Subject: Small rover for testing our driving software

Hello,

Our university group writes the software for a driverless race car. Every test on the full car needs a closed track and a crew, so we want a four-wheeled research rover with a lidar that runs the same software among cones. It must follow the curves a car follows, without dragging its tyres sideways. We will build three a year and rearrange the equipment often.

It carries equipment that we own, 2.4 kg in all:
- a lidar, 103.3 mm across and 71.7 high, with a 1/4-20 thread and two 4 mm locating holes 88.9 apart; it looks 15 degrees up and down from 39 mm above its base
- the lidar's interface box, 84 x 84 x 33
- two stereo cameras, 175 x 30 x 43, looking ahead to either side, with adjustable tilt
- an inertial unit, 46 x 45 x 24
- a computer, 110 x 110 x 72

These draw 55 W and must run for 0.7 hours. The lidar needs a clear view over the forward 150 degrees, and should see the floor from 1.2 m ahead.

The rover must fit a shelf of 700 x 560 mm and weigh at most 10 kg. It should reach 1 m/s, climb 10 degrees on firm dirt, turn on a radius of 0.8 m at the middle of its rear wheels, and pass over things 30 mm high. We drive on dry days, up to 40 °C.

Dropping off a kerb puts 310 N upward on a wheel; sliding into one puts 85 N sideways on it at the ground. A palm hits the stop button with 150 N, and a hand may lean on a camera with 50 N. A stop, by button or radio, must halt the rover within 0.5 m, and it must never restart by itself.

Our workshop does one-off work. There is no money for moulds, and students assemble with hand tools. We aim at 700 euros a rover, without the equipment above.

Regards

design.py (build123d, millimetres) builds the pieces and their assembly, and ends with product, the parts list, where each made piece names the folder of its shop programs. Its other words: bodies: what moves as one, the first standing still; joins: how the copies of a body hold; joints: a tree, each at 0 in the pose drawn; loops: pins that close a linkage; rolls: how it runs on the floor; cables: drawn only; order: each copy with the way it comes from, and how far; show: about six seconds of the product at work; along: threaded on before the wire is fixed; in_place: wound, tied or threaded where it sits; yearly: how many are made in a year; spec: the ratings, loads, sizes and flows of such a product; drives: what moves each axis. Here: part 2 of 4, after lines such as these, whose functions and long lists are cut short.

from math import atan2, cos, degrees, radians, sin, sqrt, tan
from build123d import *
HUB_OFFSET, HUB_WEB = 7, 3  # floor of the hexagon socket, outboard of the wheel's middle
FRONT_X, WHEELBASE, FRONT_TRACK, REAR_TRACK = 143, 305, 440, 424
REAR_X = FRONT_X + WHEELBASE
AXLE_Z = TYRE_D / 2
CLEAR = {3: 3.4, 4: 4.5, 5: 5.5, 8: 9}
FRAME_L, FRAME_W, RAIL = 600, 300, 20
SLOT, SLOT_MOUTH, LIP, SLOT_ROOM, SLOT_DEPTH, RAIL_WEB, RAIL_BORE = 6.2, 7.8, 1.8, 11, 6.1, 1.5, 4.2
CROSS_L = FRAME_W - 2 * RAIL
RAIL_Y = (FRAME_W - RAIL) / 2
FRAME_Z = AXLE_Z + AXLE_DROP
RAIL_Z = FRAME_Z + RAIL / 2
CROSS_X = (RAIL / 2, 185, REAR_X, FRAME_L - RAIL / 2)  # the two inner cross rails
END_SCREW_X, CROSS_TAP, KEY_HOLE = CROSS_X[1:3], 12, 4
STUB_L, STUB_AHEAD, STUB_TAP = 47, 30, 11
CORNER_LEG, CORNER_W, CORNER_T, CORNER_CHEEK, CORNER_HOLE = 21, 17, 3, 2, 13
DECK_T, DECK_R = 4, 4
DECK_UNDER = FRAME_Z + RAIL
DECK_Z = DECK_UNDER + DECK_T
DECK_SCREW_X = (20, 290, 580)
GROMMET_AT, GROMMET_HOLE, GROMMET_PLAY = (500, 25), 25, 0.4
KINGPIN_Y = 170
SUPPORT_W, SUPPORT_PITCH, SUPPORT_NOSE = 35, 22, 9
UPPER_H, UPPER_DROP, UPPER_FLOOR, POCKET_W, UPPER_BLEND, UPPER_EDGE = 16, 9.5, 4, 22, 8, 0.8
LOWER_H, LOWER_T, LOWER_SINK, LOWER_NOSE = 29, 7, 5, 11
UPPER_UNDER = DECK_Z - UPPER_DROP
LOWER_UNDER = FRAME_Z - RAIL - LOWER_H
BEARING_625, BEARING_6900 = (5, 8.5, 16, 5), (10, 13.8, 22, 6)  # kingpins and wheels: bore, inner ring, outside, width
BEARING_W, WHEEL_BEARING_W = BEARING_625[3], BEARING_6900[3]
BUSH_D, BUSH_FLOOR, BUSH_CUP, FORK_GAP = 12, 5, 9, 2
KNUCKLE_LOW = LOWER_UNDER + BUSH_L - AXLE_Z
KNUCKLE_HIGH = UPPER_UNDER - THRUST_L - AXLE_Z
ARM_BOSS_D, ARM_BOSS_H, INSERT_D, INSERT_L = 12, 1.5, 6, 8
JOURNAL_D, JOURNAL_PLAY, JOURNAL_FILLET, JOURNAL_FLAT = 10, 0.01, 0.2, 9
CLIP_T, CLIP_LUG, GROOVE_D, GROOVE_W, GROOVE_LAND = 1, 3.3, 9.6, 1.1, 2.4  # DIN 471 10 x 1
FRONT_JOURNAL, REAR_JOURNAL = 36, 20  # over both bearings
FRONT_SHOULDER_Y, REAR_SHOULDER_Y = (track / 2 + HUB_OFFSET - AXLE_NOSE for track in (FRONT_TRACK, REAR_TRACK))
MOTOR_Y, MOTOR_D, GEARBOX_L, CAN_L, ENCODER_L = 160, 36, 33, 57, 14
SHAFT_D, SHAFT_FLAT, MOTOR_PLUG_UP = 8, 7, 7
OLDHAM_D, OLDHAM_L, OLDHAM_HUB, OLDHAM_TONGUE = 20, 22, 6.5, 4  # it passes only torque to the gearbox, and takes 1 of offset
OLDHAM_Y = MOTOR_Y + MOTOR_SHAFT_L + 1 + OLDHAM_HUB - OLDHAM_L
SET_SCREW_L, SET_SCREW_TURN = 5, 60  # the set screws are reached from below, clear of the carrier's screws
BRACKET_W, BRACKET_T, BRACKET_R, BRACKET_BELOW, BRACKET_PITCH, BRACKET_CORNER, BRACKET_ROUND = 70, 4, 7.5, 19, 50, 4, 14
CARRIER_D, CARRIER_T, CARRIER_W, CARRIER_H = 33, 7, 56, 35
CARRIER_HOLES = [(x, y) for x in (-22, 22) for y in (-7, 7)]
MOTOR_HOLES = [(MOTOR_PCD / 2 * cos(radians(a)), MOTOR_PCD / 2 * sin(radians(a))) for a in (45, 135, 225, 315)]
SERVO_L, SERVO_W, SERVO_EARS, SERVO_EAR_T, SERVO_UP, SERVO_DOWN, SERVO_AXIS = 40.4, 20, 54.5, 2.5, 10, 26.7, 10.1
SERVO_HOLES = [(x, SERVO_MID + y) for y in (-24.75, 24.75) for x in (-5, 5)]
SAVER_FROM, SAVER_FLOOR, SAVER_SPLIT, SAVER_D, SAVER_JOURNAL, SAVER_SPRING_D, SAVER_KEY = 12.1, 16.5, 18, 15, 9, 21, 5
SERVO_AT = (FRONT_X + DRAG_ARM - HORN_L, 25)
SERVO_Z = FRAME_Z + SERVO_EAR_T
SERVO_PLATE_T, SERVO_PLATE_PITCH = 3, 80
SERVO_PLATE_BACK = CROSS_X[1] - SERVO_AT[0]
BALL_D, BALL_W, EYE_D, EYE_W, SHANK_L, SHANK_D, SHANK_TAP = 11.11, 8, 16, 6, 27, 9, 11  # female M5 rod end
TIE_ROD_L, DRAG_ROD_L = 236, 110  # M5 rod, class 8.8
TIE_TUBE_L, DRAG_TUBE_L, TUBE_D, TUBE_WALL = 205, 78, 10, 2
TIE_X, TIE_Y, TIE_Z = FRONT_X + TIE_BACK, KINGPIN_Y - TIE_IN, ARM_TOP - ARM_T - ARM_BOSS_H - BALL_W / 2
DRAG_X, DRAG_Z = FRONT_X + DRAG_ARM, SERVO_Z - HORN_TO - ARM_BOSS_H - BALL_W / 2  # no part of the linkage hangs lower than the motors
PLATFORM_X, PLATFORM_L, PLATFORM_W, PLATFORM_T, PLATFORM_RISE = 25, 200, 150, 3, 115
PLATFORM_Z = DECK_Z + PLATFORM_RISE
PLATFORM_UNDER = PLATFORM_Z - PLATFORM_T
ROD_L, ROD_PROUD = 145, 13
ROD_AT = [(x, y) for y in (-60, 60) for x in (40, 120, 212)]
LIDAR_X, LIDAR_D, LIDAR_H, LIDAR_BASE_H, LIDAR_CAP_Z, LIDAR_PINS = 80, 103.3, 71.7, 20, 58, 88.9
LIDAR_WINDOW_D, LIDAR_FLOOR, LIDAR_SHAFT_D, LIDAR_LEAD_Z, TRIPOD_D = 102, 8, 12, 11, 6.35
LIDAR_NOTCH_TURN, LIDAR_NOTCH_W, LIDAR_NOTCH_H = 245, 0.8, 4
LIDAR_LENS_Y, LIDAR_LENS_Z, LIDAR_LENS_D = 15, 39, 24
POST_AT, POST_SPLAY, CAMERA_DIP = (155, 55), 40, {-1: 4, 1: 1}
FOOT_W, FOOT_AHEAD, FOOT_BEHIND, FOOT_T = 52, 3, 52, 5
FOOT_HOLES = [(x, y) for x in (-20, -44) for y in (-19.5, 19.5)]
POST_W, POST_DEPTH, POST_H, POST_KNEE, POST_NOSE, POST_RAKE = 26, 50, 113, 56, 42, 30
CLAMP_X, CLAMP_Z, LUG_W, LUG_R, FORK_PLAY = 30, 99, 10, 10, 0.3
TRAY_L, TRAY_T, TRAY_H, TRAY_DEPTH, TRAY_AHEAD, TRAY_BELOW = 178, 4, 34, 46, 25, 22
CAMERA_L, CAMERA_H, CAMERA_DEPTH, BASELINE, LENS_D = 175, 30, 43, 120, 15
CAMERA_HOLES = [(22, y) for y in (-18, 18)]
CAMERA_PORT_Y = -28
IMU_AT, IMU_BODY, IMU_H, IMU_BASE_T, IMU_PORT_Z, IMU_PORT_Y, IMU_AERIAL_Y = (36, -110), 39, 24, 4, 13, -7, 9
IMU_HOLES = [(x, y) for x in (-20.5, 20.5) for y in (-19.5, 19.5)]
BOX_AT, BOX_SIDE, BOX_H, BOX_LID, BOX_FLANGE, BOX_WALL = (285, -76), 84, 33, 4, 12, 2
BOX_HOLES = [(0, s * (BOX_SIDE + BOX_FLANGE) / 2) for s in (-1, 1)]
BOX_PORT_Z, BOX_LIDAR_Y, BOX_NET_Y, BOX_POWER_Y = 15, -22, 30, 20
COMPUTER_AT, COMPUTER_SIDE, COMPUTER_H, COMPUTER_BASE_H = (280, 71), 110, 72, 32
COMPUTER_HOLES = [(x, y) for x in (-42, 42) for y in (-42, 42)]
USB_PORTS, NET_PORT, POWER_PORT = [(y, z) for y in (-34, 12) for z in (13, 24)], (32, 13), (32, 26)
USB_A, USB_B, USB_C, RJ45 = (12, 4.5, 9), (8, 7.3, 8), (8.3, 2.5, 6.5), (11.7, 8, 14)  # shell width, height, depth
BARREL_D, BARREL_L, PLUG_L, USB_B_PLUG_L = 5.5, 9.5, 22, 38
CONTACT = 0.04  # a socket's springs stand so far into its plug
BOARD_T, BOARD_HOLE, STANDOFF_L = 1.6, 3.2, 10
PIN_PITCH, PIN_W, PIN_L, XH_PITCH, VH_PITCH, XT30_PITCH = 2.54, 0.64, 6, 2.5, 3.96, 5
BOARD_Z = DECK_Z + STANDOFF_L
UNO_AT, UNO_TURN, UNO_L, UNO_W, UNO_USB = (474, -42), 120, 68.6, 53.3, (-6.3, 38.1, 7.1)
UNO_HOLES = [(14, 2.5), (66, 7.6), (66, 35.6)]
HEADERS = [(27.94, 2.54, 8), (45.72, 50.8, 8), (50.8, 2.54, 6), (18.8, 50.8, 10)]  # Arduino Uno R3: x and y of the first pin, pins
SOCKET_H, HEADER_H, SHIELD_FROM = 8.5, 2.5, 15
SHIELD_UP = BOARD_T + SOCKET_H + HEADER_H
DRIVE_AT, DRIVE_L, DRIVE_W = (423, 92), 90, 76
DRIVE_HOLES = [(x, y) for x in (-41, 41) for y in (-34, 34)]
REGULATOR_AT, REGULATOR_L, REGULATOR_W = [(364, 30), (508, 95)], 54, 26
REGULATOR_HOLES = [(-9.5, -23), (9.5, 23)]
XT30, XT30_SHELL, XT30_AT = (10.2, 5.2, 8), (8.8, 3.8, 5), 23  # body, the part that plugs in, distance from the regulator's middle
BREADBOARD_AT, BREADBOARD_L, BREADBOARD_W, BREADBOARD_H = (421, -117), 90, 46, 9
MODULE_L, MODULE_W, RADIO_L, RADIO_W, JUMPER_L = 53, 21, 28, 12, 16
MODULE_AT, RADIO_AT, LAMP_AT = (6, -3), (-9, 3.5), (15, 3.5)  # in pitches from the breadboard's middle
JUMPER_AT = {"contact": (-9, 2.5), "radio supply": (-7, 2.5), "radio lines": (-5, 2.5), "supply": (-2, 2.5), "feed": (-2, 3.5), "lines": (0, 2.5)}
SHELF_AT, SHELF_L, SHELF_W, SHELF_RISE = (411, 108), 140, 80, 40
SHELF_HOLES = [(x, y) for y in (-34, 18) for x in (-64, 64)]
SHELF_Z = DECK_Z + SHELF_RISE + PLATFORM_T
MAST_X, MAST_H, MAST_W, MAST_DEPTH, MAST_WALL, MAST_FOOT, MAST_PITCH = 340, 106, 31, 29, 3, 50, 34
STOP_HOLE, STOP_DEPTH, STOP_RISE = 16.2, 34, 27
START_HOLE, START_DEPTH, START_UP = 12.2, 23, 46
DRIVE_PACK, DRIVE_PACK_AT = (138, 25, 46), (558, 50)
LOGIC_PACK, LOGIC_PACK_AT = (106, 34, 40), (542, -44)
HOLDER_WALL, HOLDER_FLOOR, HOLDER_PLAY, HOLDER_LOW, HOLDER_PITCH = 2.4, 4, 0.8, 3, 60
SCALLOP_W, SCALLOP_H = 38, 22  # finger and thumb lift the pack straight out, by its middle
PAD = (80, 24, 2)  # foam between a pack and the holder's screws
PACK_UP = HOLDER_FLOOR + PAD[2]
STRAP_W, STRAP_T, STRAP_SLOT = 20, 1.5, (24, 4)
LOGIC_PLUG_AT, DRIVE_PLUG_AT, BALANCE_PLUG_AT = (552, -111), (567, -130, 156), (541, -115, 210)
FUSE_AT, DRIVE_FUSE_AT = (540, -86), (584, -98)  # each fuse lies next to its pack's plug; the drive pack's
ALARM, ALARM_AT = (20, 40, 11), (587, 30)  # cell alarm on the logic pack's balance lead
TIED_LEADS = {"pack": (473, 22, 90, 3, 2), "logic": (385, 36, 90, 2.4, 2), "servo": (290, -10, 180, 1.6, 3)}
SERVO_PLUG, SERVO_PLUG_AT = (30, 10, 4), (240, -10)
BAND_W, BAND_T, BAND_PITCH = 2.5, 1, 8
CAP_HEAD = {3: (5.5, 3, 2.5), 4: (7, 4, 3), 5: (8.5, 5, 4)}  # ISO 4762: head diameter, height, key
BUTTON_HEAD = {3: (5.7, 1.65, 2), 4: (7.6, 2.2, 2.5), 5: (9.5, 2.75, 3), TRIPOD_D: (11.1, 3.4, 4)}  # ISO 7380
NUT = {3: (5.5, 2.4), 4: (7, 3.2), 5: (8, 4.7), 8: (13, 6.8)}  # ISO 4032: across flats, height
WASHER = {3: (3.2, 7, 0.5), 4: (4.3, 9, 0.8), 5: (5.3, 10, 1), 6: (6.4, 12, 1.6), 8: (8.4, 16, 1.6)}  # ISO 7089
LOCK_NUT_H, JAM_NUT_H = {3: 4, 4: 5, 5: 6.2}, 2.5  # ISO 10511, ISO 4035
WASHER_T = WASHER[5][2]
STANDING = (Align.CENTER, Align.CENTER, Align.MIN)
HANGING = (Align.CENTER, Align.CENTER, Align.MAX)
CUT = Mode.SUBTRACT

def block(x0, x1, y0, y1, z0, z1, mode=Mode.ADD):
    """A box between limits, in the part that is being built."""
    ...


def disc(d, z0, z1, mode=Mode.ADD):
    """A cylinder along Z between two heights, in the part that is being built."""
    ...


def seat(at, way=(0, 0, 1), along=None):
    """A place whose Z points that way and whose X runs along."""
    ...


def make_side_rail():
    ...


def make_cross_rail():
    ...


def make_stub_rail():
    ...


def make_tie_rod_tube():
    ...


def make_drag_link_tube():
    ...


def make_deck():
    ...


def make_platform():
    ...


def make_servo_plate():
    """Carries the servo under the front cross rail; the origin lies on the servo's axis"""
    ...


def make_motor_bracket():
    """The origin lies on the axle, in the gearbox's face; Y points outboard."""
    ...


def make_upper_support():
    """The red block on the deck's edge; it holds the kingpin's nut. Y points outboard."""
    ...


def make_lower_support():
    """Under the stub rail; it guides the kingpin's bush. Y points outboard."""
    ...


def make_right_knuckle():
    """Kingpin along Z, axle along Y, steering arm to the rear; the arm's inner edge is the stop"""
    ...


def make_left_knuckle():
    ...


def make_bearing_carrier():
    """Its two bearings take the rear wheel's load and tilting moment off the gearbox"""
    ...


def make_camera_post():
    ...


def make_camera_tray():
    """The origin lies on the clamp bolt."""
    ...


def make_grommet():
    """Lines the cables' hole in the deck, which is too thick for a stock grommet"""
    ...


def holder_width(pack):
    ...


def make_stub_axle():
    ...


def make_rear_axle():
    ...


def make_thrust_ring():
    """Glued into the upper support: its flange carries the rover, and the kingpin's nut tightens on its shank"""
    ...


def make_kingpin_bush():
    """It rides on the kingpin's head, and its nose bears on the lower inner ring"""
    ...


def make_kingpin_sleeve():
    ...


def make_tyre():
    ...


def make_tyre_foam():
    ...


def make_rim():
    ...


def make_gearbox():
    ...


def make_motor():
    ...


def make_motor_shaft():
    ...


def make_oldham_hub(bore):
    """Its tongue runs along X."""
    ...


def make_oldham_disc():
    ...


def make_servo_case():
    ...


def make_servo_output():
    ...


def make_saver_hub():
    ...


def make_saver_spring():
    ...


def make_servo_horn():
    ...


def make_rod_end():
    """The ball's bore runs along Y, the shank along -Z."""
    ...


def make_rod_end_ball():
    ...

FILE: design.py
def make_inner_ring(bearing):
    bore, ring, _, width = bearing
    with BuildPart() as inner:
        disc(ring, 0, width)
        disc(bore, 0, width, CUT)
        chamfer(inner.edges().filter_by(GeomType.CIRCLE).group_by(SortBy.RADIUS)[0], 0.3)
    return inner.part


def make_outer_ring(bearing):
    _, ring, outside, width = bearing
    with BuildPart() as outer:
        disc(outside, 0, width)
        chamfer(outer.edges().filter_by(GeomType.CIRCLE), 0.3)
        disc(ring + 0.1, 0, width, CUT)
    return outer.part


# ---------------------------------------------------------------- bought sensors

def make_lidar_base():
    with BuildPart() as base:
        disc(LIDAR_D, 0, LIDAR_BASE_H)
        fillet(base.edges().filter_by(GeomType.CIRCLE), 0.6)
        with PolarLocations(LIDAR_D / 2, 1, LIDAR_NOTCH_TURN):
            Box(2, LIDAR_NOTCH_W, LIDAR_NOTCH_H, align=STANDING, mode=CUT)  # index notch
        with Locations(seat((0, 0, LIDAR_LEAD_Z), (1, 0, 0))):
            disc(12, LIDAR_D / 2 - 2, LIDAR_D / 2 + 8)  # the lead's gland
        disc(LIDAR_D - 7, LIDAR_FLOOR, LIDAR_BASE_H, CUT)
        disc(LIDAR_SHAFT_D + 4, LIDAR_FLOOR, LIDAR_BASE_H + 1)
        disc(LIDAR_SHAFT_D, LIDAR_FLOOR, LIDAR_CAP_Z - 2)  # central shaft
        disc(LIDAR_SHAFT_D + 4, LIDAR_CAP_Z - 2.9, LIDAR_CAP_Z - 1)
        disc(TRIPOD_D, 0, 7, CUT)
        with GridLocations(0, LIDAR_PINS, 1, 2):
            disc(4.1, 0, 5.6, CUT)
    return base.part


def make_lidar_window():
    with BuildPart() as window:
        disc(LIDAR_WINDOW_D, LIDAR_BASE_H, LIDAR_CAP_Z)
        disc(LIDAR_WINDOW_D - 5, LIDAR_BASE_H, LIDAR_CAP_Z, CUT)
    return window.part


def make_lidar_cap():
    with BuildPart() as cap:
        disc(LIDAR_D, LIDAR_CAP_Z, LIDAR_H)
        fillet(cap.edges().group_by(Axis.Z)[-1], 1.5)
        disc(LIDAR_D - 7, LIDAR_CAP_Z, LIDAR_H - 2.5, CUT)
    return cap.part


def make_lidar_stator():
    with BuildPart() as stator:
        with BuildSketch(Plane.XY.offset(LIDAR_FLOOR + 4)):
            Circle(12)
            with PolarLocations(15, 12):
                Rectangle(9, 5)
            Circle(LIDAR_SHAFT_D / 2 + 2, mode=CUT)
        extrude(amount=7)
    return stator.part


def make_lidar_board():
    with BuildPart() as board:
        disc(LIDAR_D - 15, 0, BOARD_T)
        disc(LIDAR_SHAFT_D + 8, 0, BOARD_T, CUT)
        with PolarLocations(34, 5):
            block(-5, 5, -7, 7, BOARD_T, BOARD_T + 2)
    return board.part


def make_lidar_rotor():
    """Centre frame with its magnet ring and the barrels of the emitting and the receiving lens"""
    floor, top = LIDAR_BASE_H + 1.1, LIDAR_CAP_Z - 3
    with BuildPart() as rotor:
        disc(48, LIDAR_FLOOR + 4, floor)
        disc(40.5, LIDAR_FLOOR + 4, floor, CUT)
        disc(LIDAR_D - 15, floor, floor + 2.5)
        block(-28, 33, -30, 30, floor, top)
        with Locations(*[seat((0, s * LIDAR_LENS_Y, LIDAR_LENS_Z), (1, 0, 0)) for s in SIDES]):
            disc(LIDAR_LENS_D, 9, 33, CUT)
        with Locations((-20, 0)), GridLocations(0, 7, 1, 8):
            block(-8, 8, -2.5, 2.5, floor + 2.5, top, CUT)  # between the laser and receiver boards
        disc(LIDAR_SHAFT_D + 0.1, floor, top, CUT)
    return rotor.part


def make_lens(d, edge, crown):
    with BuildPart() as lens:
        with BuildSketch(Plane.XZ):
            with BuildLine():
                Polyline((0, crown), (0, 0), (d / 2, 0), (d / 2, edge))
                TangentArc((0, crown), (d / 2, edge), tangent=(1, 0))
            make_face()
        revolve(axis=Axis.Z)
    return lens.part


def make_camera():
    """The origin lies in the middle of the lower rear edge."""
    face = Plane.YZ.offset(CAMERA_DEPTH).shift_origin((CAMERA_DEPTH, 0, CAMERA_H / 2))
    with BuildPart() as camera:
        with BuildSketch(face):
            SlotOverall(CAMERA_L, CAMERA_H)
        extrude(amount=-CAMERA_DEPTH)
        fillet(camera.faces().sort_by(Axis.X)[-1].edges(), 1.2)
        with BuildSketch(face):
            SlotOverall(CAMERA_L - 4, CAMERA_H - 4)  # the front pane lies a little sunk
        extrude(amount=-0.3, mode=CUT)
        with Locations(face):
            with GridLocations(BASELINE, 0, 2, 1):
                Cone(LENS_D / 2 - 2.5, LENS_D / 2, 2, align=HANGING, mode=CUT)
                disc(LENS_D - 5, -4, 0, CUT)
            with Locations((BASELINE / 4, 0)):
                disc(2.5, -2, 0, CUT)  # status lamp
        with Locations(*CAMERA_HOLES):
            disc(3, 0, 6, CUT)
        with Locations((CAMERA_HOLES[0][0], 0)):
            disc(TRIPOD_D, 0, 7, CUT)  # 1/4-20 UNC
        with Locations(CAMERA_PORT):
            port(USB_C)
    return camera.part


def port(shell, mode=CUT):
    """A plug's shell, or its socket, below z = 0."""
    Box(shell[0], shell[1] - CONTACT * (mode == CUT), shell[2], align=HANGING, mode=mode)


def make_imu_base():
    with BuildPart() as base:
        with BuildSketch() as plan:
            Rectangle(IMU_BODY + 1, IMU_BODY + 1)
            for x, y in IMU_HOLES:
                SlotCenterPoint((0.8 * x, 0.8 * y), (x, y), 6.6)
            fillet(plan.vertices().sort_by_distance((0, 0))[:8], 4)
            with Locations(*IMU_HOLES):
                Circle(1.6, mode=CUT)
        extrude(amount=IMU_BASE_T)
        chamfer(base.edges().group_by(Axis.Z)[-1], 0.4)
    return base.part


def make_imu_cover():
    with BuildPart() as cover:
        with BuildSketch(Plane.XY.offset(IMU_BASE_T)) as plan:
            Rectangle(IMU_BODY, IMU_BODY)
            chamfer(plan.vertices(), 4)
        extrude(amount=IMU_H - IMU_BASE_T)
        chamfer(cover.edges().group_by(Axis.Z)[-1], 0.8)
        block(-15, 15, -15, 15, IMU_BASE_T, IMU_H - 2, CUT)
    return cover.part


def make_imu_socket():
    """SMA socket for the satellite aerial."""
    with BuildPart() as socket:
        with BuildSketch():
            RegularPolygon(4, 6, major_radius=False)
        extrude(amount=2)
        disc(TRIPOD_D, 0, 10)
        disc(4.6, 8, 10, CUT)
    return socket.part


def make_imu_plug():
    with BuildPart() as plug:
        with BuildSketch(Plane.XZ):
            Polygon((0, 0), (4.5, 0), (4.5, 8), (6, 13), (6, 22), (0, 22), align=None)
            with Locations((6, 17)), GridLocations(0, 2.5, 1, 3):
                Circle(0.5, mode=CUT)  # grip grooves
        revolve(axis=Axis.Z)
    return plug.part


def make_imu_boot():
    with BuildPart() as boot:
        with BuildSketch(Plane.XZ):
            Polygon((0, 22), (6.5, 22), (6.5, 34), (5.5, 35), (5.5, 40), (3.2, 48), (0, 48), align=None)
            with Locations((6.5, 26), (5.5, 37.5), (5.2, 41), (4.3, 44.5)):
                Circle(0.6, mode=CUT)  # between the strain relief's ribs
        revolve(axis=Axis.Z)
    return boot.part


def make_interface_box():
    top = BOX_H - BOX_LID
    with BuildPart() as box:
        with BuildSketch() as flanges:
            Rectangle(BOX_SIDE - 6, BOX_SIDE + 2 * BOX_FLANGE)
            chamfer(flanges.vertices(), BOX_FLANGE - 1)
            with Locations(*BOX_HOLES):
                Circle(CLEAR[4] / 2, mode=CUT)
        extrude(amount=BOX_WALL)
        with BuildSketch():
            RectangleRounded(BOX_SIDE, BOX_SIDE, 3)
        extrude(amount=top)
        block(16 - BOX_SIDE / 2, BOX_SIDE / 2 - 12, BOX_WALL - BOX_SIDE / 2, BOX_SIDE / 2 - BOX_WALL, BOX_WALL, top, CUT)
        with Locations(BOX_GLAND):
            disc(13, 0, 9)
        with Locations(BOX_NET):
            port(RJ45)
        with Locations(BOX_POWER):
            disc(BARREL_D - CONTACT, -BARREL_L, 0, CUT)
    return box.part


def make_interface_lid():
    with BuildPart() as lid:
        with BuildSketch(Plane.XY.offset(BOX_H - BOX_LID)):
            RectangleRounded(BOX_SIDE + 1, BOX_SIDE + 1, 4)
        extrude(amount=BOX_LID)
        fillet(lid.edges().group_by(Axis.Z)[-1], 2)
        with GridLocations(BOX_SIDE - 12, BOX_SIDE - 12, 2, 2):
            disc(6, BOX_H - 2, BOX_H, CUT)
            disc(5, BOX_H - 2, BOX_H - 1)  # sunk screw heads
    return lid.part


# ---------------------------------------------------------------- bought electrics

def make_computer_base():
    with BuildPart() as base:
        with BuildSketch(Plane.XY.offset(3)):
            RectangleRounded(COMPUTER_SIDE, COMPUTER_SIDE, 8)
        extrude(amount=COMPUTER_BASE_H - 3)
        with Locations(*COMPUTER_HOLES):
            disc(12, 0, 3)
            disc(3, 0, 8, CUT)
        with Locations(*COMPUTER_USB):
            port(USB_A)
        with Locations(COMPUTER_NET):
            port(RJ45)
        with Locations(COMPUTER_POWER):
            disc(BARREL_D - CONTACT, -BARREL_L, 0, CUT)
        with GridLocations(0, 6, 1, 14):
            block(-42, 42, -0.6, 0.6, COMPUTER_BASE_H, COMPUTER_H - 12)  # the module's heat sink
    return base.part


def make_computer_cover():
    with BuildPart() as cover:
        with BuildSketch(Plane.XY.offset(COMPUTER_BASE_H)):
            RectangleRounded(COMPUTER_SIDE, COMPUTER_SIDE, 8)
        extrude(amount=COMPUTER_H - COMPUTER_BASE_H)
        chamfer(cover.edges().group_by(Axis.Z)[-1], 2)
        with BuildSketch(Plane.XY.offset(COMPUTER_BASE_H)):
            RectangleRounded(COMPUTER_SIDE - 6, COMPUTER_SIDE - 6, 5)
        extrude(amount=COMPUTER_H - COMPUTER_BASE_H - 3, mode=CUT)
        with GridLocations(0, 6, 1, 15):
            block(-COMPUTER_SIDE, COMPUTER_SIDE, -1.7, 1.7, COMPUTER_BASE_H + 5, COMPUTER_H - 8, CUT)  # air in at the front, out at the rear
    return cover.part


def make_plug(shell, grip):
    """A moulded plug; the grip's front lies on z = 0 and its lead leaves along +Z."""
    with BuildPart() as plug:
        with BuildSketch():
            RectangleRounded(grip[0], grip[1], 2)
        extrude(amount=grip[2] - 6)
        chamfer(plug.edges().group_by(Axis.Z)[-1], 0.5)
        disc(min(grip[1] - 1.5, 8), 0, grip[2])
        port(shell, Mode.ADD)
    return plug.part


def make_barrel_plug():
    with BuildPart() as plug:
        disc(BARREL_D, -BARREL_L, 0)
        disc(9, 0, 14)
        disc(6, 0, PLUG_L)
    return plug.part


def make_t_plug():
    """A mated pair of T-plugs, leads along X."""
    with BuildPart() as plug:
        block(-10, 10, -7, 7, 0, 8)
        fillet(plug.edges().filter_by(Axis.X), 1)
        with GridLocations(3, 14, 6, 2):
            disc(1.2, 0, 8, CUT)  # grip ribs
    return plug.part


def make_logic_plug():
    """A mated pair of XT60 plugs, leads along X: neither pack fits the other's harness."""
    with BuildPart() as plug:
        block(-10, 10, -7.8, 7.8, 0, 8)
        chamfer(plug.edges().filter_by(Axis.X).group_by(Axis.Y)[0], 2.5)
        block(-0.2, 0.2, -7.8, 7.8, 7.6, 8, CUT)  # seam of the halves
    return plug.part


def make_servo_plug():
    """The servo's three-pin plug in the keyed shroud of its extension, leads along X."""
    with BuildPart() as plug:
        Box(*SERVO_PLUG, align=STANDING)
        chamfer(plug.edges().filter_by(Axis.X).group_by(Axis.Z)[-1], 0.8)
    return plug.part


def make_xt30_plug():
    with BuildPart() as plug:
        Box(*XT30, align=STANDING)
        fillet(plug.edges().filter_by(Axis.Z).group_by(Axis.X)[-1], 2)
        port(XT30_SHELL, Mode.ADD)
    return plug.part


def make_cell_alarm():
    with BuildPart() as alarm:
        Box(*ALARM[:2], 3, align=STANDING)
        with Locations((0, ALARM[1] / 2 - 5)), GridLocations(10, 0, 2, 1):
            disc(9, 0, ALARM[2])  # buzzers
        block(-6, 6, -12, 9, 0, 8)  # display
        block(-7.5, 7.5, -ALARM[1] / 2, 6 - ALARM[1] / 2, 0, 9)  # JST XH socket
    return alarm.part


def make_balance_plug():
    with BuildPart() as plug:
        Box(9, 4, 13)
        with Locations(*[(1.5, -2, 2.5 * k - 3.75) for k in range(4)]):
            Box(4, 1.5, 1.2, mode=CUT)
    return plug.part


def make_fuse_holder():
    with BuildPart() as holder:
        block(-15, 15, -6, 6, 0, 8)
        block(-10, 10, -5, 5, 8, 13)  # cap over the blade fuse
        fillet(holder.edges().filter_by(Axis.Z), 2)
    return holder.part


def make_pack(size):
    with BuildPart() as pack:
        Box(*size, align=STANDING)
        fillet(pack.edges(), 2)
    return pack.part


def make_pack_pad():
    with BuildPart() as pad:
        Box(*PAD, align=STANDING)
    return pad.part


def make_strap(pack):
    """Round the pack, its holder and the deck."""
    half, rim, top = holder_width(pack) / 2, PACK_UP + pack[2] - HOLDER_LOW - SCALLOP_H, PACK_UP + pack[2]
    side = [(half, -DECK_T), (half, rim), (pack[1] / 2, top - 1.1), (pack[1] / 2 - 1.1, top)]
    loop = side + [(-y, z) for y, z in side[::-1]]
    with BuildPart() as strap:
        with BuildSketch(Plane.YZ):
            Polygon(*loop, align=None)
            offset(amount=STRAP_T)
            Polygon(*loop, align=None, mode=CUT)
        extrude(amount=STRAP_W / 2, both=True)
    return strap.part


def make_cable_tie(leads):
    """Drawn tight round leads that run along X, and through two holes of the deck."""
    d, count = TIED_LEADS[leads][3:]
    half, outer = (BAND_PITCH - BAND_T) / 2, count * d / 2
    side = [(half, -DECK_T), (half, 0), (outer, 0.7 * d), (outer - 0.3 * d, d)]
    loop = side + [(-y, z) for y, z in side[::-1]]
    with BuildPart() as tie:
        with BuildSketch(Plane.YZ):
            Polygon(*loop, align=None)
            offset(amount=BAND_T)
            Polygon(*loop, align=None, mode=CUT)
        extrude(amount=BAND_W / 2, both=True)
        block(-2.3, 2.3, -2, 2, -DECK_T - 4.5, -DECK_T)  # ratchet head
    return tie.part


def make_controller():
    x, y, z = UNO_USB
    with BuildPart() as board:
        block(0, UNO_L, 0, UNO_W, 0, BOARD_T)
        with Locations(*UNO_HOLES, (15.2, 50.8)):  # the fourth hole lies too near a socket for a screw
            disc(BOARD_HOLE, 0, BOARD_T, CUT)
        block(x, x + 16, y - 6, y + 6, BOARD_T, BOARD_T + 11)  # USB-B socket
        with Locations(UNO_PORT):
            port(USB_B)
        block(-2, 10.5, 3.5, 12.5, BOARD_T, BOARD_T + 11)  # supply jack
        block(27, 62, 12, 21, BOARD_T, BOARD_T + 7)  # processor in its socket
        for first, row, pins in HEADERS:
            block(first - PIN_PITCH / 2, first + (pins - 0.5) * PIN_PITCH, row - 1.25, row + 1.25, BOARD_T, BOARD_T + SOCKET_H)
            with Locations(*[(first + k * PIN_PITCH, row, BOARD_T + 2) for k in range(pins)]):
                Box(PIN_W, PIN_W - CONTACT, SOCKET_H, align=STANDING, mode=CUT)
    return board.part


def pin_row(count, x=0, y=0):
    """Header pins below z = 0, in the part that is being built."""
    with Locations((x, y)), GridLocations(PIN_PITCH, 0, count, 1):
        Box(PIN_W, PIN_W, PIN_L, align=HANGING)


def make_header(pins):
    """Pin 1 stands on the origin, the strip below z = 0."""
    with BuildPart() as header:
        block(-1.25, (pins - 1) * PIN_PITCH + 1.25, -1.25, 1.25, -HEADER_H, 0)
        with Locations(*[(k * PIN_PITCH, 0, -HEADER_H - PIN_L) for k in range(pins)]):
            Box(PIN_W, PIN_W, PIN_L + HEADER_H + 3, align=STANDING)
    return header.part


def make_regulator():
    with BuildPart() as module:
        Box(REGULATOR_W, REGULATOR_L, BOARD_T, align=STANDING)
        with Locations(*REGULATOR_HOLES):
            disc(BOARD_HOLE, 0, BOARD_T, CUT)
        with Locations((0, 0, BOARD_T + XT30[2])), GridLocations(0, 2 * XT30_AT, 1, 2):
            Box(*XT30, align=HANGING)
            port(XT30_SHELL)
        with Locations((5, -13), (-5, 13)):
            disc(8, BOARD_T, BOARD_T + 11)  # capacitors
        block(-11, 1, -6, 6, BOARD_T, BOARD_T + 7)  # coil
        with Locations((7.5, 3)), GridLocations(2.5, 0, 4, 1):
            block(-0.5, 0.5, -7, 7, BOARD_T, BOARD_T + 9)  # heat sink
    return module.part


def make_breadboard():
    x, y = BREADBOARD_L / 2, BREADBOARD_W / 2
    with BuildPart() as board:
        Box(BREADBOARD_L, BREADBOARD_W, BREADBOARD_H, align=STANDING)
        block(-x, x, -6.5, -3.5, BREADBOARD_H - 3, BREADBOARD_H, CUT)  # channel between the two fields
        with GridLocations(BREADBOARD_L - 20, 0, 2, 1):
            block(-2, 2, -y - 1.5, -y, 0, 6)  # dovetails for the next board
        with BuildSketch(Plane.XY.offset(BREADBOARD_H)):
            for middle, rows in ((-5.5, 5), (1.5, 5), (7, 2)):
                with Locations((0, middle * PIN_PITCH)), GridLocations(PIN_PITCH, PIN_PITCH, 32, rows):
                    Rectangle(PIN_W - CONTACT, PIN_W)
        extrude(amount=-PIN_L - 1, mode=CUT)
    return board.part


def make_watchdog_module():
    x, y = MODULE_L / 2, MODULE_W / 2
    top = HEADER_H + BOARD_T
    with BuildPart() as module:
        block(-x, x, -y, y, HEADER_H, top)
        with GridLocations(0, 7 * PIN_PITCH, 1, 2):
            block(1 - x, x - 1, -1.25, 1.25, 0, HEADER_H)
            with GridLocations(PIN_PITCH, 0, 20, 1):
                block(-0.5, 0.5, -0.5, 0.5, top, top + 1.2)  # soldered pin ends
        for s in SIDES:
            pin_row(20, y=3.5 * s * PIN_PITCH)
        block(x - 7, x + 0.5, -4.5, 4.5, top, top + 3.2)  # USB-C socket
        block(-5, 2, -3.5, 3.5, top, top + 1)  # processor
        with Locations((9, 0)), GridLocations(0, 8, 1, 2):
            block(-2, 2, -1.5, 1.5, top, top + 2.5)  # buttons
        with Locations((3 - x, 0, top)), GridLocations(0, PIN_PITCH, 1, 4):
            Box(PIN_W, PIN_W, PIN_L, align=STANDING)  # programming pins
    return module.part


def make_radio_module():
    """The origin lies in the middle of its row of pins."""
    with BuildPart() as module:
        block(-RADIO_L / 2, RADIO_L / 2, -1.25, RADIO_W - 1.25, HEADER_H, HEADER_H + BOARD_T)
        block(-5 * PIN_PITCH, 5 * PIN_PITCH, -1.25, 1.25, 0, HEADER_H)
        pin_row(10)
        block(-10, 10, 2, 10, HEADER_H, HEADER_H + BOARD_T + 3)  # screening can
    return module.part


def make_jumper_plug():
    with BuildPart() as plug:
        Box(5, 2.5, JUMPER_L, align=STANDING)
        pin_row(2)
    return plug.part


def make_status_lamp():
    with BuildPart() as lamp:
        disc(5, 0, 8.6)
        fillet(lamp.edges().group_by(Axis.Z)[-1], 2.4)
        disc(5.8, 0, 1)
        pin_row(2)
    return lamp.part


def make_stop_body():
    with BuildPart() as body:
        disc(20, 0, 5)
        fillet(body.edges().group_by(Axis.Z)[-1], 1.2)
        disc(16, -9.5, 0)
        disc(15, -STOP_DEPTH + 6, -9.5)  # contact block
        with GridLocations(8, 8, 2, 2):
            block(-1.4, 1.4, -0.25, 0.25, -STOP_DEPTH, 6 - STOP_DEPTH)  # solder tabs
    return body.part


def make_stop_head():
    with BuildPart() as head:
        disc(30, STOP_RISE - 14, STOP_RISE)
        fillet(head.edges().group_by(Axis.Z)[-1], 7)
        fillet(head.edges().group_by(Axis.Z)[0], 1.5)
        disc(13, 5, STOP_RISE - 14)
    return head.part


def make_stop_nut():
    with BuildPart() as nut:
        disc(20, -4, 0)
        with PolarLocations(10, 12):
            disc(2, -4, 0, CUT)
        disc(16, -4, 0, CUT)
    return nut.part


def make_start_button():
    with BuildPart() as button:
        disc(14, 0, 1.5)
        chamfer(button.edges().group_by(Axis.Z)[-1], 0.6)
        disc(9, 0, 1.8)
        disc(12, -12, 0)
        disc(10.5, 5 - START_DEPTH, 0)
        with GridLocations(5, 0, 2, 1):
            block(-0.25, 0.25, -1, 1, -START_DEPTH, 0)  # solder tabs
    return button.part


def make_start_nut():
    with BuildPart() as nut:
        with BuildSketch():
            RegularPolygon(7, 6, major_radius=False)
            Circle(6, mode=CUT)
        extrude(amount=-2.5)
    return nut.part


# ---------------------------------------------------------------- standard parts

def make_corner_bracket():
    """Its legs run along X and Y from the corner."""
    leg, t = CORNER_LEG, CORNER_T
    with BuildPart() as bracket:
        with BuildSketch():
            Polygon((0, 0), (leg, 0), (leg, t), (t, leg), (0, leg), align=None)
        extrude(amount=CORNER_W / 2, both=True)
        block(t, leg, t, leg, CORNER_CHEEK - CORNER_W / 2, CORNER_W / 2 - CORNER_CHEEK, CUT)
        for plane in (Plane.XZ, Plane.YZ):
            with BuildSketch(plane):
                SlotCenterPoint(((RAIL / 2 + CORNER_HOLE) / 2, 0), (CORNER_HOLE, 0), CLEAR[5])
            extrude(amount=t, both=True, mode=CUT)
    return bracket.part


def make_slot_nut():
    """Hammer nut, turned and tight: its shoulders lie on z = 0, the slot runs along X."""
    with BuildPart() as nut:
        with BuildSketch(Plane.YZ):
            Polygon((-5, 0), (-5, -2), (-3.9, -3.1), (3.9, -3.1), (5, -2), (5, 0), (2.9, 0), (2.9, 1.3), (-2.9, 1.3), (-2.9, 0), align=None)
        extrude(amount=2.9, both=True)
        disc(5, -4, 2, CUT)
    return nut.part


def screw(d, length, head, key, top):
    """A socket screw from the half outline of its head."""
    tip = 0.12 * d
    with BuildPart() as part:
        with BuildSketch(Plane.XZ):
            Polygon((0, -length), (d / 2 - tip, -length), (d / 2, tip - length), *head, (0, top), align=None)
        revolve(axis=Axis.Z)
        with BuildSketch(Plane.XY.offset(top)):
            RegularPolygon(key / 2, 6, major_radius=False)
        extrude(amount=-0.65 * key, mode=CUT)
    return part.part


def make_cap_screw(d, length):
    across, high, key = CAP_HEAD[d]
    return screw(d, length, [(d / 2, 0), (across / 2, 0), (across / 2, 0.9 * high), (0.45 * across, high)], key, high)


def make_countersunk_screw(length):
    return screw(4, length, [(2, -2.48), (4.48, 0)], 2.5, 0)


def make_set_screw():
    return screw(4, SET_SCREW_L, [(2, 0)], 2, 0)


def make_button_screw(d, length):
    across, high, key = BUTTON_HEAD[d]
    tip = 0.12 * d
    with BuildPart() as part:
        with BuildSketch(Plane.XZ):
            with BuildLine():
                edge = Polyline((0.2 * across, high), (0, high), (0, -length), (d / 2 - tip, -length), (d / 2, tip - length), (d / 2, 0), (across / 2, 0), (across / 2, 0.15 * high))
                RadiusArc(edge @ 0, edge @ 1, 0.6 * across)
            make_face()
        revolve(axis=Axis.Z)
        with BuildSketch(Plane.XY.offset(high)):
            RegularPolygon(key / 2 - 0.05, 6, major_radius=False)
        extrude(amount=-0.6 * high, mode=CUT)
    return part.part


def make_rod(d, length):
    with BuildPart() as rod:
        disc(d, -length, 0)
        chamfer(rod.edges().filter_by(GeomType.CIRCLE), 0.6)
    return rod.part


def make_nut(d, high=None, collar=0):
    flats, high = NUT[d][0], high or NUT[d][1]
    with BuildPart() as nut:
        with BuildSketch(Plane.XZ):
            Polygon((d / 2, 0), (0.48 * flats, 0), (0.6 * flats, 0.07 * flats), (0.6 * flats, high - 0.07 * flats), (0.48 * flats, high), (d / 2, high), align=None)
        revolve(axis=Axis.Z)
        with BuildSketch():
            RegularPolygon(flats / 2, 6, major_radius=False)
        extrude(amount=high, mode=Mode.INTERSECT)
        if collar:
            disc(0.92 * flats, high, collar)
            disc(d, high, collar, CUT)
    return nut.part


def make_lock_nut(d):
    return make_nut(d, collar=LOCK_NUT_H[d])


def make_washer(d):
    bore, outside, thick = WASHER[d]
    with BuildPart() as washer:
        disc(outside, 0, thick)
        disc(bore, 0, thick, CUT)
    return washer.part


def make_standoff(length):
    with BuildPart() as standoff:
        with BuildSketch():
            RegularPolygon(2.75, 6, major_radius=False, rotation=30)
        extrude(amount=length)
        disc(3, 0, 8, CUT)
        disc(3, length - 8, length, CUT)
    return standoff.part


def make_insert():
    with BuildPart() as insert:
        disc(INSERT_D, -INSERT_L, 0)
        disc(5, -INSERT_L, 0, CUT)
    return insert.part


def make_circlip():
    inner = GROOVE_D / 2
    with BuildPart() as clip:
        with BuildSketch():
            with Locations((0, 0.4)):
                Circle(inner + 1.4)
            Rectangle(8.4, 2 * inner + CLIP_LUG, align=(Align.CENTER, Align.MAX))  # lugs
            Circle(inner + CLIP_LUG, mode=Mode.INTERSECT)
            Circle(inner, mode=CUT)
            Rectangle(2.4, 2 * inner + CLIP_LUG, align=(Align.CENTER, Align.MAX), mode=CUT)
            with Locations((0, -6)), GridLocations(5.4, 0, 2, 1):
                Circle(0.75, mode=CUT)
        extrude(amount=CLIP_T)
    return clip.part


def make_dowel():
    with BuildPart() as dowel:
        disc(4, 0, 8)
        chamfer(dowel.edges().filter_by(GeomType.CIRCLE), 0.4)
    return dowel.part


# ---------------------------------------------------------------- places

SIDES = (-1, 1)  # left, right
UP, DOWN, FORE, AFT, RIGHT = (0, 0, 1), (0, 0, -1), (-1, 0, 0), (1, 0, 0), (0, 1, 0)
FLIP = Rot(180, 0, 0)


def lifted(places, by):
    return [p * Pos(0, 0, by) for p in places]


def opposite(places, grip):
    """Where the nuts of these screws sit."""
    return [p * Pos(0, 0, -grip) * FLIP for p in places]


def sided(x, y, z):
    """Left and right, with Y outboard."""
    return [Pos(x, s * y, z) * Rot(0, 0, 90 - 90 * s) for s in SIDES]


def axle(x, y):
    """Left and right on an axle, with Z outboard."""
    return [seat((x, s * y, AXLE_Z), (0, s, 0), (s, 0, 0)) for s in SIDES]

def kingpins(*heights):
    return [Pos(FRONT_X, s * KINGPIN_Y, z) for z in heights for s in SIDES]


def pattern(places, holes, z=0):
    return [p * Pos(x, y, z) for p in places for x, y in holes]


def pair(pitch):
    return [(-pitch / 2, 0), (pitch / 2, 0)]


# Frame
CORNERS = [Pos(x + way * RAIL / 2, s * CROSS_L / 2, RAIL_Z) * Rot(0, 0, degrees(atan2(-s, way)) - 45) for x, way in zip(CROSS_X, (1, 1, -1, -1)) for s in SIDES]
BRACES = [seat((FRONT_X - STUB_AHEAD, s * RAIL_Y, FRAME_Z), (0, -1, 0), FORE) for s in SIDES]
X_LEG, Y_LEG = seat((CORNER_HOLE, CORNER_T, 0), (0, 1, 0)), seat((CORNER_T, CORNER_HOLE, 0), AFT)
CORNER_SCREWS = [c * leg for c in CORNERS for leg in (X_LEG, Y_LEG)] + [b * X_LEG for b in BRACES]
BRACE_SCREWS = [b * seat((CORNER_T, RAIL / 2, 0), AFT) for b in BRACES]
END_SCREWS = [seat((x, s * (CROSS_L / 2 + LIP), RAIL_Z), (0, s, 0)) for x in END_SCREW_X for s in SIDES]
DECK_SCREWS = [Pos(x, s * RAIL_Y, DECK_Z + WASHER_T) for x in DECK_SCREW_X for s in SIDES]

# Steering
UPPER_SUPPORTS, LOWER_SUPPORTS = sided(FRONT_X, RAIL_Y, DECK_Z), sided(FRONT_X, RAIL_Y, FRAME_Z - RAIL)
UPPER_SCREWS = pattern(UPPER_SUPPORTS, pair(SUPPORT_PITCH), UPPER_H + WASHER_T)
LOWER_SCREWS = opposite(pattern(LOWER_SUPPORTS, pair(SUPPORT_PITCH)), LOWER_H - LOWER_SINK + WASHER_T)
KINGPINS = opposite(kingpins(AXLE_Z + KNUCKLE_LOW), BUSH_FLOOR)
BEARINGS = kingpins(AXLE_Z + KNUCKLE_LOW, AXLE_Z + KNUCKLE_HIGH - BEARING_W)
SERVO = seat((*SERVO_AT, SERVO_Z), DOWN, FORE)
SERVO_PLATE = Pos(*SERVO_AT, FRAME_Z - SERVO_PLATE_T)
SERVO_WASHERS = pattern([Pos(*SERVO_AT, SERVO_Z)], SERVO_HOLES)
PLATE_SCREWS = [SERVO_PLATE * seat((SERVO_PLATE_BACK, s * SERVO_PLATE_PITCH / 2, 0), DOWN, (0, 1, 0)) for s in SIDES]
TIE_ENDS = [seat((TIE_X, s * TIE_Y, TIE_Z), UP, (0, -s, 0)) for s in SIDES]
DRAG_ENDS = [seat((DRAG_X, y, DRAG_Z), UP, (0, -s, 0)) for s, y in zip(SIDES, (SERVO_AT[1], KINGPIN_Y))]
ROD_ENDS = TIE_ENDS + DRAG_ENDS
EYES = [end * seat((0, 0, 0), FORE) for end in ROD_ENDS]
TIE_ROD, DRAG_LINK = seat((TIE_X, 0, TIE_Z), RIGHT), seat((DRAG_X, (SERVO_AT[1] + KINGPIN_Y) / 2, DRAG_Z), RIGHT)
TUBE_NUTS = [link * seat((0, 0, s * length / 2), (0, 0, s)) for link, length in ((TIE_ROD, TIE_TUBE_L), (DRAG_LINK, DRAG_TUBE_L)) for s in SIDES]
LINK_BOLTS = opposite(ROD_ENDS, BALL_W / 2)
ARM_INSERTS = opposite(TIE_ENDS + DRAG_ENDS[1:], -BALL_W / 2)

# Drive and wheels
MOTORS, MOTOR_BRACKETS = axle(REAR_X, MOTOR_Y), sided(REAR_X, MOTOR_Y, AXLE_Z)
BRACKET_SCREWS = opposite(pattern(sided(REAR_X, RAIL_Y, FRAME_Z), pair(BRACKET_PITCH)), BRACKET_T + WASHER_T)
MOTOR_SHAFTS = [motor * Rot(0, 0, SET_SCREW_TURN) for motor in MOTORS]
CARRIERS = lifted(MOTORS, BRACKET_T)
CARRIER_WASHERS = pattern(CARRIERS, CARRIER_HOLES, CARRIER_T)
AXLES = axle(FRONT_X, FRONT_SHOULDER_Y) + lifted(MOTOR_SHAFTS, REAR_SHOULDER_Y - MOTOR_Y)
INNER_BEARINGS = lifted(AXLES[:2], -FRONT_JOURNAL) + lifted(AXLES[2:], -REAR_JOURNAL)
WHEEL_BEARINGS = INNER_BEARINGS + lifted(AXLES, -WHEEL_BEARING_W)
OLDHAMS = lifted(MOTOR_SHAFTS, OLDHAM_Y - MOTOR_Y)
OLDHAM_SCREWS = {SHAFT_D: AFT, JOURNAL_D: RIGHT}  # the way of each hub's set screw, by its bore
SET_SCREWS = [c * seat((flat + SET_SCREW_L, 0, z), AFT) for flat, z in ((SHAFT_FLAT - SHAFT_D / 2, OLDHAM_HUB / 2), (JOURNAL_FLAT - JOURNAL_D / 2, OLDHAM_L - OLDHAM_HUB / 2))
              for c in OLDHAMS]
WHEELS = axle(FRONT_X, FRONT_TRACK / 2) + axle(REAR_X, REAR_TRACK / 2)
WHEEL_WASHERS = lifted(WHEELS, HUB_OFFSET + HUB_WEB)

# Stop and start buttons
MAST = Pos(MAST_X, FRAME_W / 2, FRAME_Z)
MAST_SCREWS = pattern([MAST * seat((0, MAST_DEPTH + WASHER_T, RAIL / 2), RIGHT)], pair(MAST_PITCH))
STOP, START = MAST * Pos(0, MAST_DEPTH / 2, MAST_H), MAST * seat((0, MAST_DEPTH, START_UP), RIGHT)

SLOT_NUTS = [nut for screws, grip in ((CORNER_SCREWS, CORNER_T), (DECK_SCREWS, DECK_T + WASHER_T), (UPPER_SCREWS, DECK_T + UPPER_H + WASHER_T),
                                      (LOWER_SCREWS, LOWER_H - LOWER_SINK + RAIL + WASHER_T), (BRACKET_SCREWS, BRACKET_T + WASHER_T), (PLATE_SCREWS, SERVO_PLATE_T),
                                      (MAST_SCREWS, MAST_DEPTH + WASHER_T))
             for nut in lifted(screws, -grip - LIP)]

# Platform and sensors
RODS = [Pos(x, y, 0) for x, y in ROD_AT]
ROD_WASHERS = lifted(RODS, DECK_UNDER - WASHER[8][2]) + lifted(RODS, PLATFORM_UNDER - WASHER[8][2]) + lifted(RODS[1:3] + RODS[4:], PLATFORM_Z)
ROD_NUTS = (lifted(RODS, DECK_Z) + lifted(ROD_WASHERS[:12], -NUT[8][1])  # 0.5 N m on the deck, so that the acrylic does not creep
            + lifted(ROD_WASHERS[12:], WASHER[8][2]))  # the last four lock the platform, finger tight
LIDAR = Pos(LIDAR_X, 0, PLATFORM_Z)
POSTS = [Pos(POST_AT[0], s * POST_AT[1], PLATFORM_Z) * Rot(0, 0, 180 - s * POST_SPLAY) for s in SIDES]
FOOT_SCREWS = pattern(POSTS, FOOT_HOLES, FOOT_T - 0.12)
FOOT_WASHERS = opposite(pattern(POSTS, FOOT_HOLES), PLATFORM_T)
TRAYS = [post * Pos(CLAMP_X, 0, CLAMP_Z) * Rot(0, CAMERA_DIP[s], 0) for s, post in zip(SIDES, POSTS)]
CLAMP_WASHERS = [post * seat((CLAMP_X, way * POST_W / 2, CLAMP_Z), (0, way, 0)) for way in (1, -1) for post in POSTS]
CAMERAS = [tray * Pos(TRAY_AHEAD + TRAY_T, 0, TRAY_T - TRAY_BELOW) for tray in TRAYS]
CAMERA_SCREWS = opposite(pattern(CAMERAS, CAMERA_HOLES), TRAY_T)
CAMERA_FACES = [camera * seat((CAMERA_DEPTH, 0, CAMERA_H / 2), AFT) for camera in CAMERAS]
CAMERA_PORT = seat((0, CAMERA_PORT_Y, CAMERA_H / 2), FORE)
IMU = Pos(*IMU_AT, DECK_Z)
IMU_PLUG = IMU * seat((IMU_BODY / 2, IMU_PORT_Y, IMU_PORT_Z), AFT)

# Electrics on the deck
BOX = Pos(*BOX_AT, DECK_Z)
BOX_SCREWS = pattern([BOX], BOX_HOLES, BOX_WALL)
BOX_WASHERS = opposite(BOX_SCREWS, BOX_WALL + DECK_T)
BOX_GLAND, BOX_NET = (seat((-BOX_SIDE / 2, y, BOX_PORT_Z), FORE) for y in (BOX_LIDAR_Y, BOX_NET_Y))
BOX_POWER = seat((BOX_SIDE / 2, BOX_POWER_Y, BOX_PORT_Z), AFT)
COMPUTER = Pos(*COMPUTER_AT, DECK_Z)
COMPUTER_SCREWS = opposite(pattern([COMPUTER], COMPUTER_HOLES), DECK_T)
*COMPUTER_USB, COMPUTER_NET, COMPUTER_POWER = (seat((-COMPUTER_SIDE / 2, y, z), FORE) for y, z in (*USB_PORTS, NET_PORT, POWER_PORT))
UNO = Pos(*UNO_AT, BOARD_Z) * Rot(0, 0, UNO_TURN)
UNO_PORT = seat(UNO_USB, FORE)
SHIELD = UNO * Pos(0, 0, SHIELD_UP)
HEADER_PLACES = [SHIELD * Pos(x, y) for x, y, _ in HEADERS]
DRIVE_BOARD = Pos(*DRIVE_AT, BOARD_Z)
REGULATORS = [Pos(x, y, BOARD_Z) for x, y in REGULATOR_AT]
REGULATOR_PLUGS = pattern(REGULATORS, [(0, s * XT30_AT) for s in SIDES], BOARD_T + XT30[2])
BOARD_SCREWS = pattern([DRIVE_BOARD], DRIVE_HOLES, BOARD_T) + pattern([UNO], UNO_HOLES, BOARD_T) + pattern(REGULATORS, REGULATOR_HOLES, BOARD_T)
STANDOFFS = lifted(BOARD_SCREWS, -BOARD_T - STANDOFF_L)
SHELF = Pos(*SHELF_AT, SHELF_Z - PLATFORM_T)
SHELF_POSTS = pattern([SHELF], SHELF_HOLES, -SHELF_RISE)
STANDOFF_SCREWS = opposite(STANDOFFS + SHELF_POSTS, DECK_T) + pattern([SHELF], SHELF_HOLES, PLATFORM_T)
BREADBOARD = Pos(*BREADBOARD_AT, DECK_Z)
MODULE, RADIO, LAMP, *JUMPERS = (BREADBOARD * Pos(x * PIN_PITCH, y * PIN_PITCH, BREADBOARD_H) for x, y in (MODULE_AT, RADIO_AT, LAMP_AT, *JUMPER_AT.values()))
DRIVE_HOLDER, LOGIC_HOLDER = Pos(*DRIVE_PACK_AT, DECK_Z) * Rot(0, 0, 90), Pos(*LOGIC_PACK_AT, DECK_Z)
HOLDER_SCREWS = pattern([DRIVE_HOLDER, LOGIC_HOLDER], pair(HOLDER_PITCH), HOLDER_FLOOR - 0.12)
HOLDER_WASHERS = opposite(pattern([DRIVE_HOLDER, LOGIC_HOLDER], pair(HOLDER_PITCH)), DECK_T)
PACK_PLUGS = [Pos(*DRIVE_PLUG_AT) * Rot(0, 0, -50) * Rot(0, 75, 0) * Rot(90, 0, 0) * Pos(0, 0, -4), Pos(*LOGIC_PLUG_AT, DECK_Z)]
BALANCE_PLUG = Pos(*BALANCE_PLUG_AT) * Rot(0, 0, -70)
FUSE_HOLDERS = [Pos(*FUSE_AT, DECK_Z), Pos(*DRIVE_FUSE_AT, DECK_Z) * Rot(0, 0, 90)]
CABLE_TIES = {leads: Pos(x, y, DECK_Z) * Rot(0, 0, turn) for leads, (x, y, turn, _, _) in TIED_LEADS.items()}
BAND_HOLES = pattern(CABLE_TIES.values(), [(0, s * BAND_PITCH / 2) for s in SIDES])
USB_A_PLUGS = [COMPUTER * p for p in COMPUTER_USB]
USB_C_PLUGS = [camera * CAMERA_PORT for camera in CAMERAS]
NET_PLUGS, POWER_PLUGS = [BOX * BOX_NET, COMPUTER * COMPUTER_NET], [BOX * BOX_POWER, COMPUTER * COMPUTER_POWER]


def at(places, piece):
    return [place * piece for place in places]


if __name__ == "__main__":
    tray, regulator, washer_m5, washer_m4, nut_m4 = make_camera_tray(), make_regulator(), make_washer(5), make_washer(4), make_lock_nut(4)
    screw_m5x8, screw_m3x6, screw_m3x8 = make_button_screw(5, 8), make_button_screw(3, 6), make_button_screw(3, 8)
    screw_m5x10, screw_m5x16, screw_m3x10 = make_button_screw(5, 10), make_button_screw(5, 16), make_button_screw(3, 10)
    assembly = Compound(children=[
        *at([seat((0, s * RAIL_Y, RAIL_Z), AFT) for s in SIDES], make_side_rail()),  # Side rail
        *at([seat((x, -CROSS_L / 2, RAIL_Z), (0, 1, 0)) for x in CROSS_X], make_cross_rail()),  # Cross rail
        *at([seat((FRONT_X - STUB_AHEAD, s * RAIL_Y, RAIL_Z - RAIL), AFT) for s in SIDES], make_stub_rail()),  # Stub rail
        *at(CORNERS + BRACES, make_corner_bracket()),  # Corner bracket
        *at(CORNER_SCREWS, screw_m5x8),  # Corner screw
        *at(BRACE_SCREWS, make_button_screw(5, 12)),  # Brace screw
        *at(END_SCREWS, make_button_screw(5, 12)),  # End screw
        *at(SLOT_NUTS, make_slot_nut()),  # Slot nut
        Pos(0, 0, DECK_UNDER) * make_deck(),  # Deck-1
        *at(DECK_SCREWS, screw_m5x10),  # Deck screw
        *at(lifted(DECK_SCREWS, -WASHER_T), washer_m5),  # Deck washer
        Pos(*GROMMET_AT, DECK_Z) * make_grommet(),  # Grommet-1

        *at(UPPER_SUPPORTS, make_upper_support()),  # Upper support
        *at(UPPER_SCREWS, make_cap_screw(5, 25)),  # Upper screw
        *at(lifted(UPPER_SCREWS, -WASHER_T), washer_m5),  # Upper washer
        *at(LOWER_SUPPORTS, make_lower_support()),  # Lower support
        *at(LOWER_SCREWS, make_cap_screw(5, 50)),  # Lower screw
        *at(lifted(LOWER_SCREWS, -WASHER_T), washer_m5),  # Lower washer
        kingpins(AXLE_Z)[0] * make_left_knuckle(),  # Left knuckle-1
        kingpins(AXLE_Z)[1] * make_right_knuckle(),  # Right knuckle-1
        *at(BEARINGS, make_inner_ring(BEARING_625)),  # Knuckle bearing inner
        *at(BEARINGS, make_outer_ring(BEARING_625)),  # Knuckle bearing outer
        *at(KINGPINS, make_cap_screw(5, 70)),  # Kingpin
        *at(kingpins(AXLE_Z + KNUCKLE_LOW + BEARING_W), make_kingpin_sleeve()),  # Kingpin sleeve
        *at(kingpins(AXLE_Z + KNUCKLE_HIGH), make_thrust_ring()),  # Thrust ring
        *at(kingpins(LOWER_UNDER), make_kingpin_bush()),  # Kingpin bush
        *at(kingpins(UPPER_UNDER + UPPER_FLOOR), make_lock_nut(5)),  # Lock nut
        *at(ARM_INSERTS, make_insert()),  # Arm insert
        SERVO_PLATE * make_servo_plate(),  # Servo plate-1
        *at(PLATE_SCREWS, screw_m5x8),  # Plate screw
        SERVO * make_servo_case(),  # Servo case-1
        SERVO * make_servo_output(),  # Servo output-1
        SERVO * make_saver_hub(),  # Saver hub-1
        SERVO * make_saver_spring(),  # Saver spring-1
        SERVO * make_servo_horn(),  # Servo horn-1
        SERVO * Pos(0, 0, SAVER_FLOOR) * screw_m3x6,  # Horn screw-1
        *at(SERVO_WASHERS, make_washer(3)),  # Servo washer
        *at(lifted(SERVO_WASHERS, WASHER[3][2]), make_button_screw(3, 12)),  # Servo screw
        *at(opposite(SERVO_WASHERS, SERVO_EAR_T + SERVO_PLATE_T), make_lock_nut(3)),  # Servo nut
        *at(EYES, make_rod_end()),  # Rod end
        *at(EYES, make_rod_end_ball()),  # Rod end ball
        *at([end * seat((SHANK_L, 0, 0), AFT) for end in ROD_ENDS], make_nut(5, JAM_NUT_H)),  # Jam nut
        TIE_ROD * Pos(0, 0, TIE_ROD_L / 2) * make_rod(5, TIE_ROD_L),  # Tie rod-1
        DRAG_LINK * Pos(0, 0, DRAG_ROD_L / 2) * make_rod(5, DRAG_ROD_L),  # Drag link-1
        TIE_ROD * make_tie_rod_tube(),  # Tie rod tube-1
        DRAG_LINK * make_drag_link_tube(),  # Drag link tube-1
        *at(TUBE_NUTS, make_nut(5, JAM_NUT_H)),  # Tube nut
        *at(LINK_BOLTS[:2], screw_m5x16),  # Tie bolt
        LINK_BOLTS[2] * make_button_screw(5, 14),  # Horn bolt-1
        LINK_BOLTS[3] * screw_m5x16,  # Drag bolt-1

        *at(MOTOR_BRACKETS, make_motor_bracket()),  # Motor bracket
        *at(BRACKET_SCREWS, screw_m5x10),  # Bracket screw
        *at(lifted(BRACKET_SCREWS, -WASHER_T), washer_m5),  # Bracket washer
        *at(MOTORS, make_gearbox()),  # Gearbox
        *at(MOTORS, make_motor()),  # Motor
        *at(MOTOR_SHAFTS, make_motor_shaft()),  # Motor shaft
        *at(pattern(CARRIERS, MOTOR_HOLES), screw_m3x10),  # Motor screw
        *at(CARRIERS, make_bearing_carrier()),  # Bearing carrier
        *at(CARRIER_WASHERS, washer_m4),  # Carrier washer
        *at(lifted(CARRIER_WASHERS, WASHER[4][2]), make_cap_screw(4, 12)),  # Carrier screw
        *at(WHEEL_BEARINGS, make_inner_ring(BEARING_6900)),  # Wheel bearing inner
        *at(WHEEL_BEARINGS, make_outer_ring(BEARING_6900)),  # Wheel bearing outer
        *at(AXLES[:2], make_stub_axle()),  # Stub axle
        *at(AXLES[2:], make_rear_axle()),  # Rear axle
        *at(lifted(INNER_BEARINGS, -CLIP_T), make_circlip()),  # Circlip
        *at(OLDHAMS, make_oldham_hub(SHAFT_D)),  # Coupling motor hub
        *at(OLDHAMS, make_oldham_disc()),  # Coupling disc
        *at([c * seat((0, 0, OLDHAM_L), DOWN, RIGHT) for c in OLDHAMS], make_oldham_hub(JOURNAL_D)),  # Coupling axle hub
        *at(SET_SCREWS, make_set_screw()),  # Set screw
        *at(WHEELS, make_rim()),  # Rim
        *at(WHEELS, make_tyre()),  # Tyre
        *at(WHEELS, make_tyre_foam()),  # Tyre foam
        *at(WHEEL_WASHERS, washer_m4),  # Wheel washer
        *at(lifted(WHEEL_WASHERS, WASHER[4][2]), make_cap_screw(4, 10)),  # Wheel screw

        *at(lifted(RODS, PLATFORM_Z + ROD_PROUD), make_rod(8, ROD_L)),  # Platform rod
        *at(ROD_NUTS, make_nut(8)),  # Rod nut
        *at(ROD_WASHERS, make_washer(8)),  # Rod washer
        Pos(PLATFORM_X, 0, PLATFORM_UNDER) * make_platform(),  # Platform-1
        LIDAR * make_lidar_base(),  # Lidar base-1
        LIDAR * make_lidar_window(),  # Lidar window-1
        LIDAR * make_lidar_cap(),  # Lidar cap-1
        LIDAR * make_lidar_stator(),  # Lidar stator-1
        LIDAR * make_lidar_rotor(),  # Lidar rotor-1
        *at([LIDAR * Pos(0, 0, z) for z in (LIDAR_FLOOR, LIDAR_CAP_Z - 3)], make_lidar_board()),  # Lidar board
        *at([LIDAR * seat((30, s * LIDAR_LENS_Y, LIDAR_LENS_Z), AFT) for s in SIDES], make_lens(LIDAR_LENS_D, 3, 6)),  # Lidar lens
        *at([LIDAR * Pos(0, s * LIDAR_PINS / 2, -PLATFORM_T) for s in SIDES], make_dowel()),  # Lidar pin
        *at(opposite([LIDAR], PLATFORM_T), make_washer(6)),  # Lidar washer
        *at(opposite([LIDAR], PLATFORM_T + WASHER[6][2]), make_button_screw(TRIPOD_D, 11)),  # Lidar screw
        *at(POSTS, make_camera_post()),  # Camera post
        *at(FOOT_SCREWS, make_countersunk_screw(40)),  # Foot screw
        *at(FOOT_WASHERS, washer_m4),  # Foot washer
        *at(lifted(FOOT_WASHERS, WASHER[4][2]), nut_m4),  # Foot nut
        TRAYS[0] * tray,  # Green tray-1
        TRAYS[1] * tray,  # Orange tray-1
        *at(CLAMP_WASHERS, washer_m5),  # Clamp washer
        *at(lifted(CLAMP_WASHERS[:2], WASHER_T), make_cap_screw(5, 35)),  # Clamp bolt
        *at(lifted(CLAMP_WASHERS[2:], WASHER_T), make_lock_nut(5)),  # Clamp nut
        *at(CAMERAS, make_camera()),  # Camera
        *at(pattern(CAMERA_FACES, pair(BASELINE), -4), make_lens(LENS_D - 5, 1.5, 3)),  # Camera lens
        *at(pattern(CAMERA_FACES, [(BASELINE / 4, 0)], -2), make_lens(2.5, 1.6, 2)),  # Camera lamp
        *at(CAMERA_SCREWS, screw_m3x8),  # Camera screw
        IMU * make_imu_base(),  # Inertial unit base-1
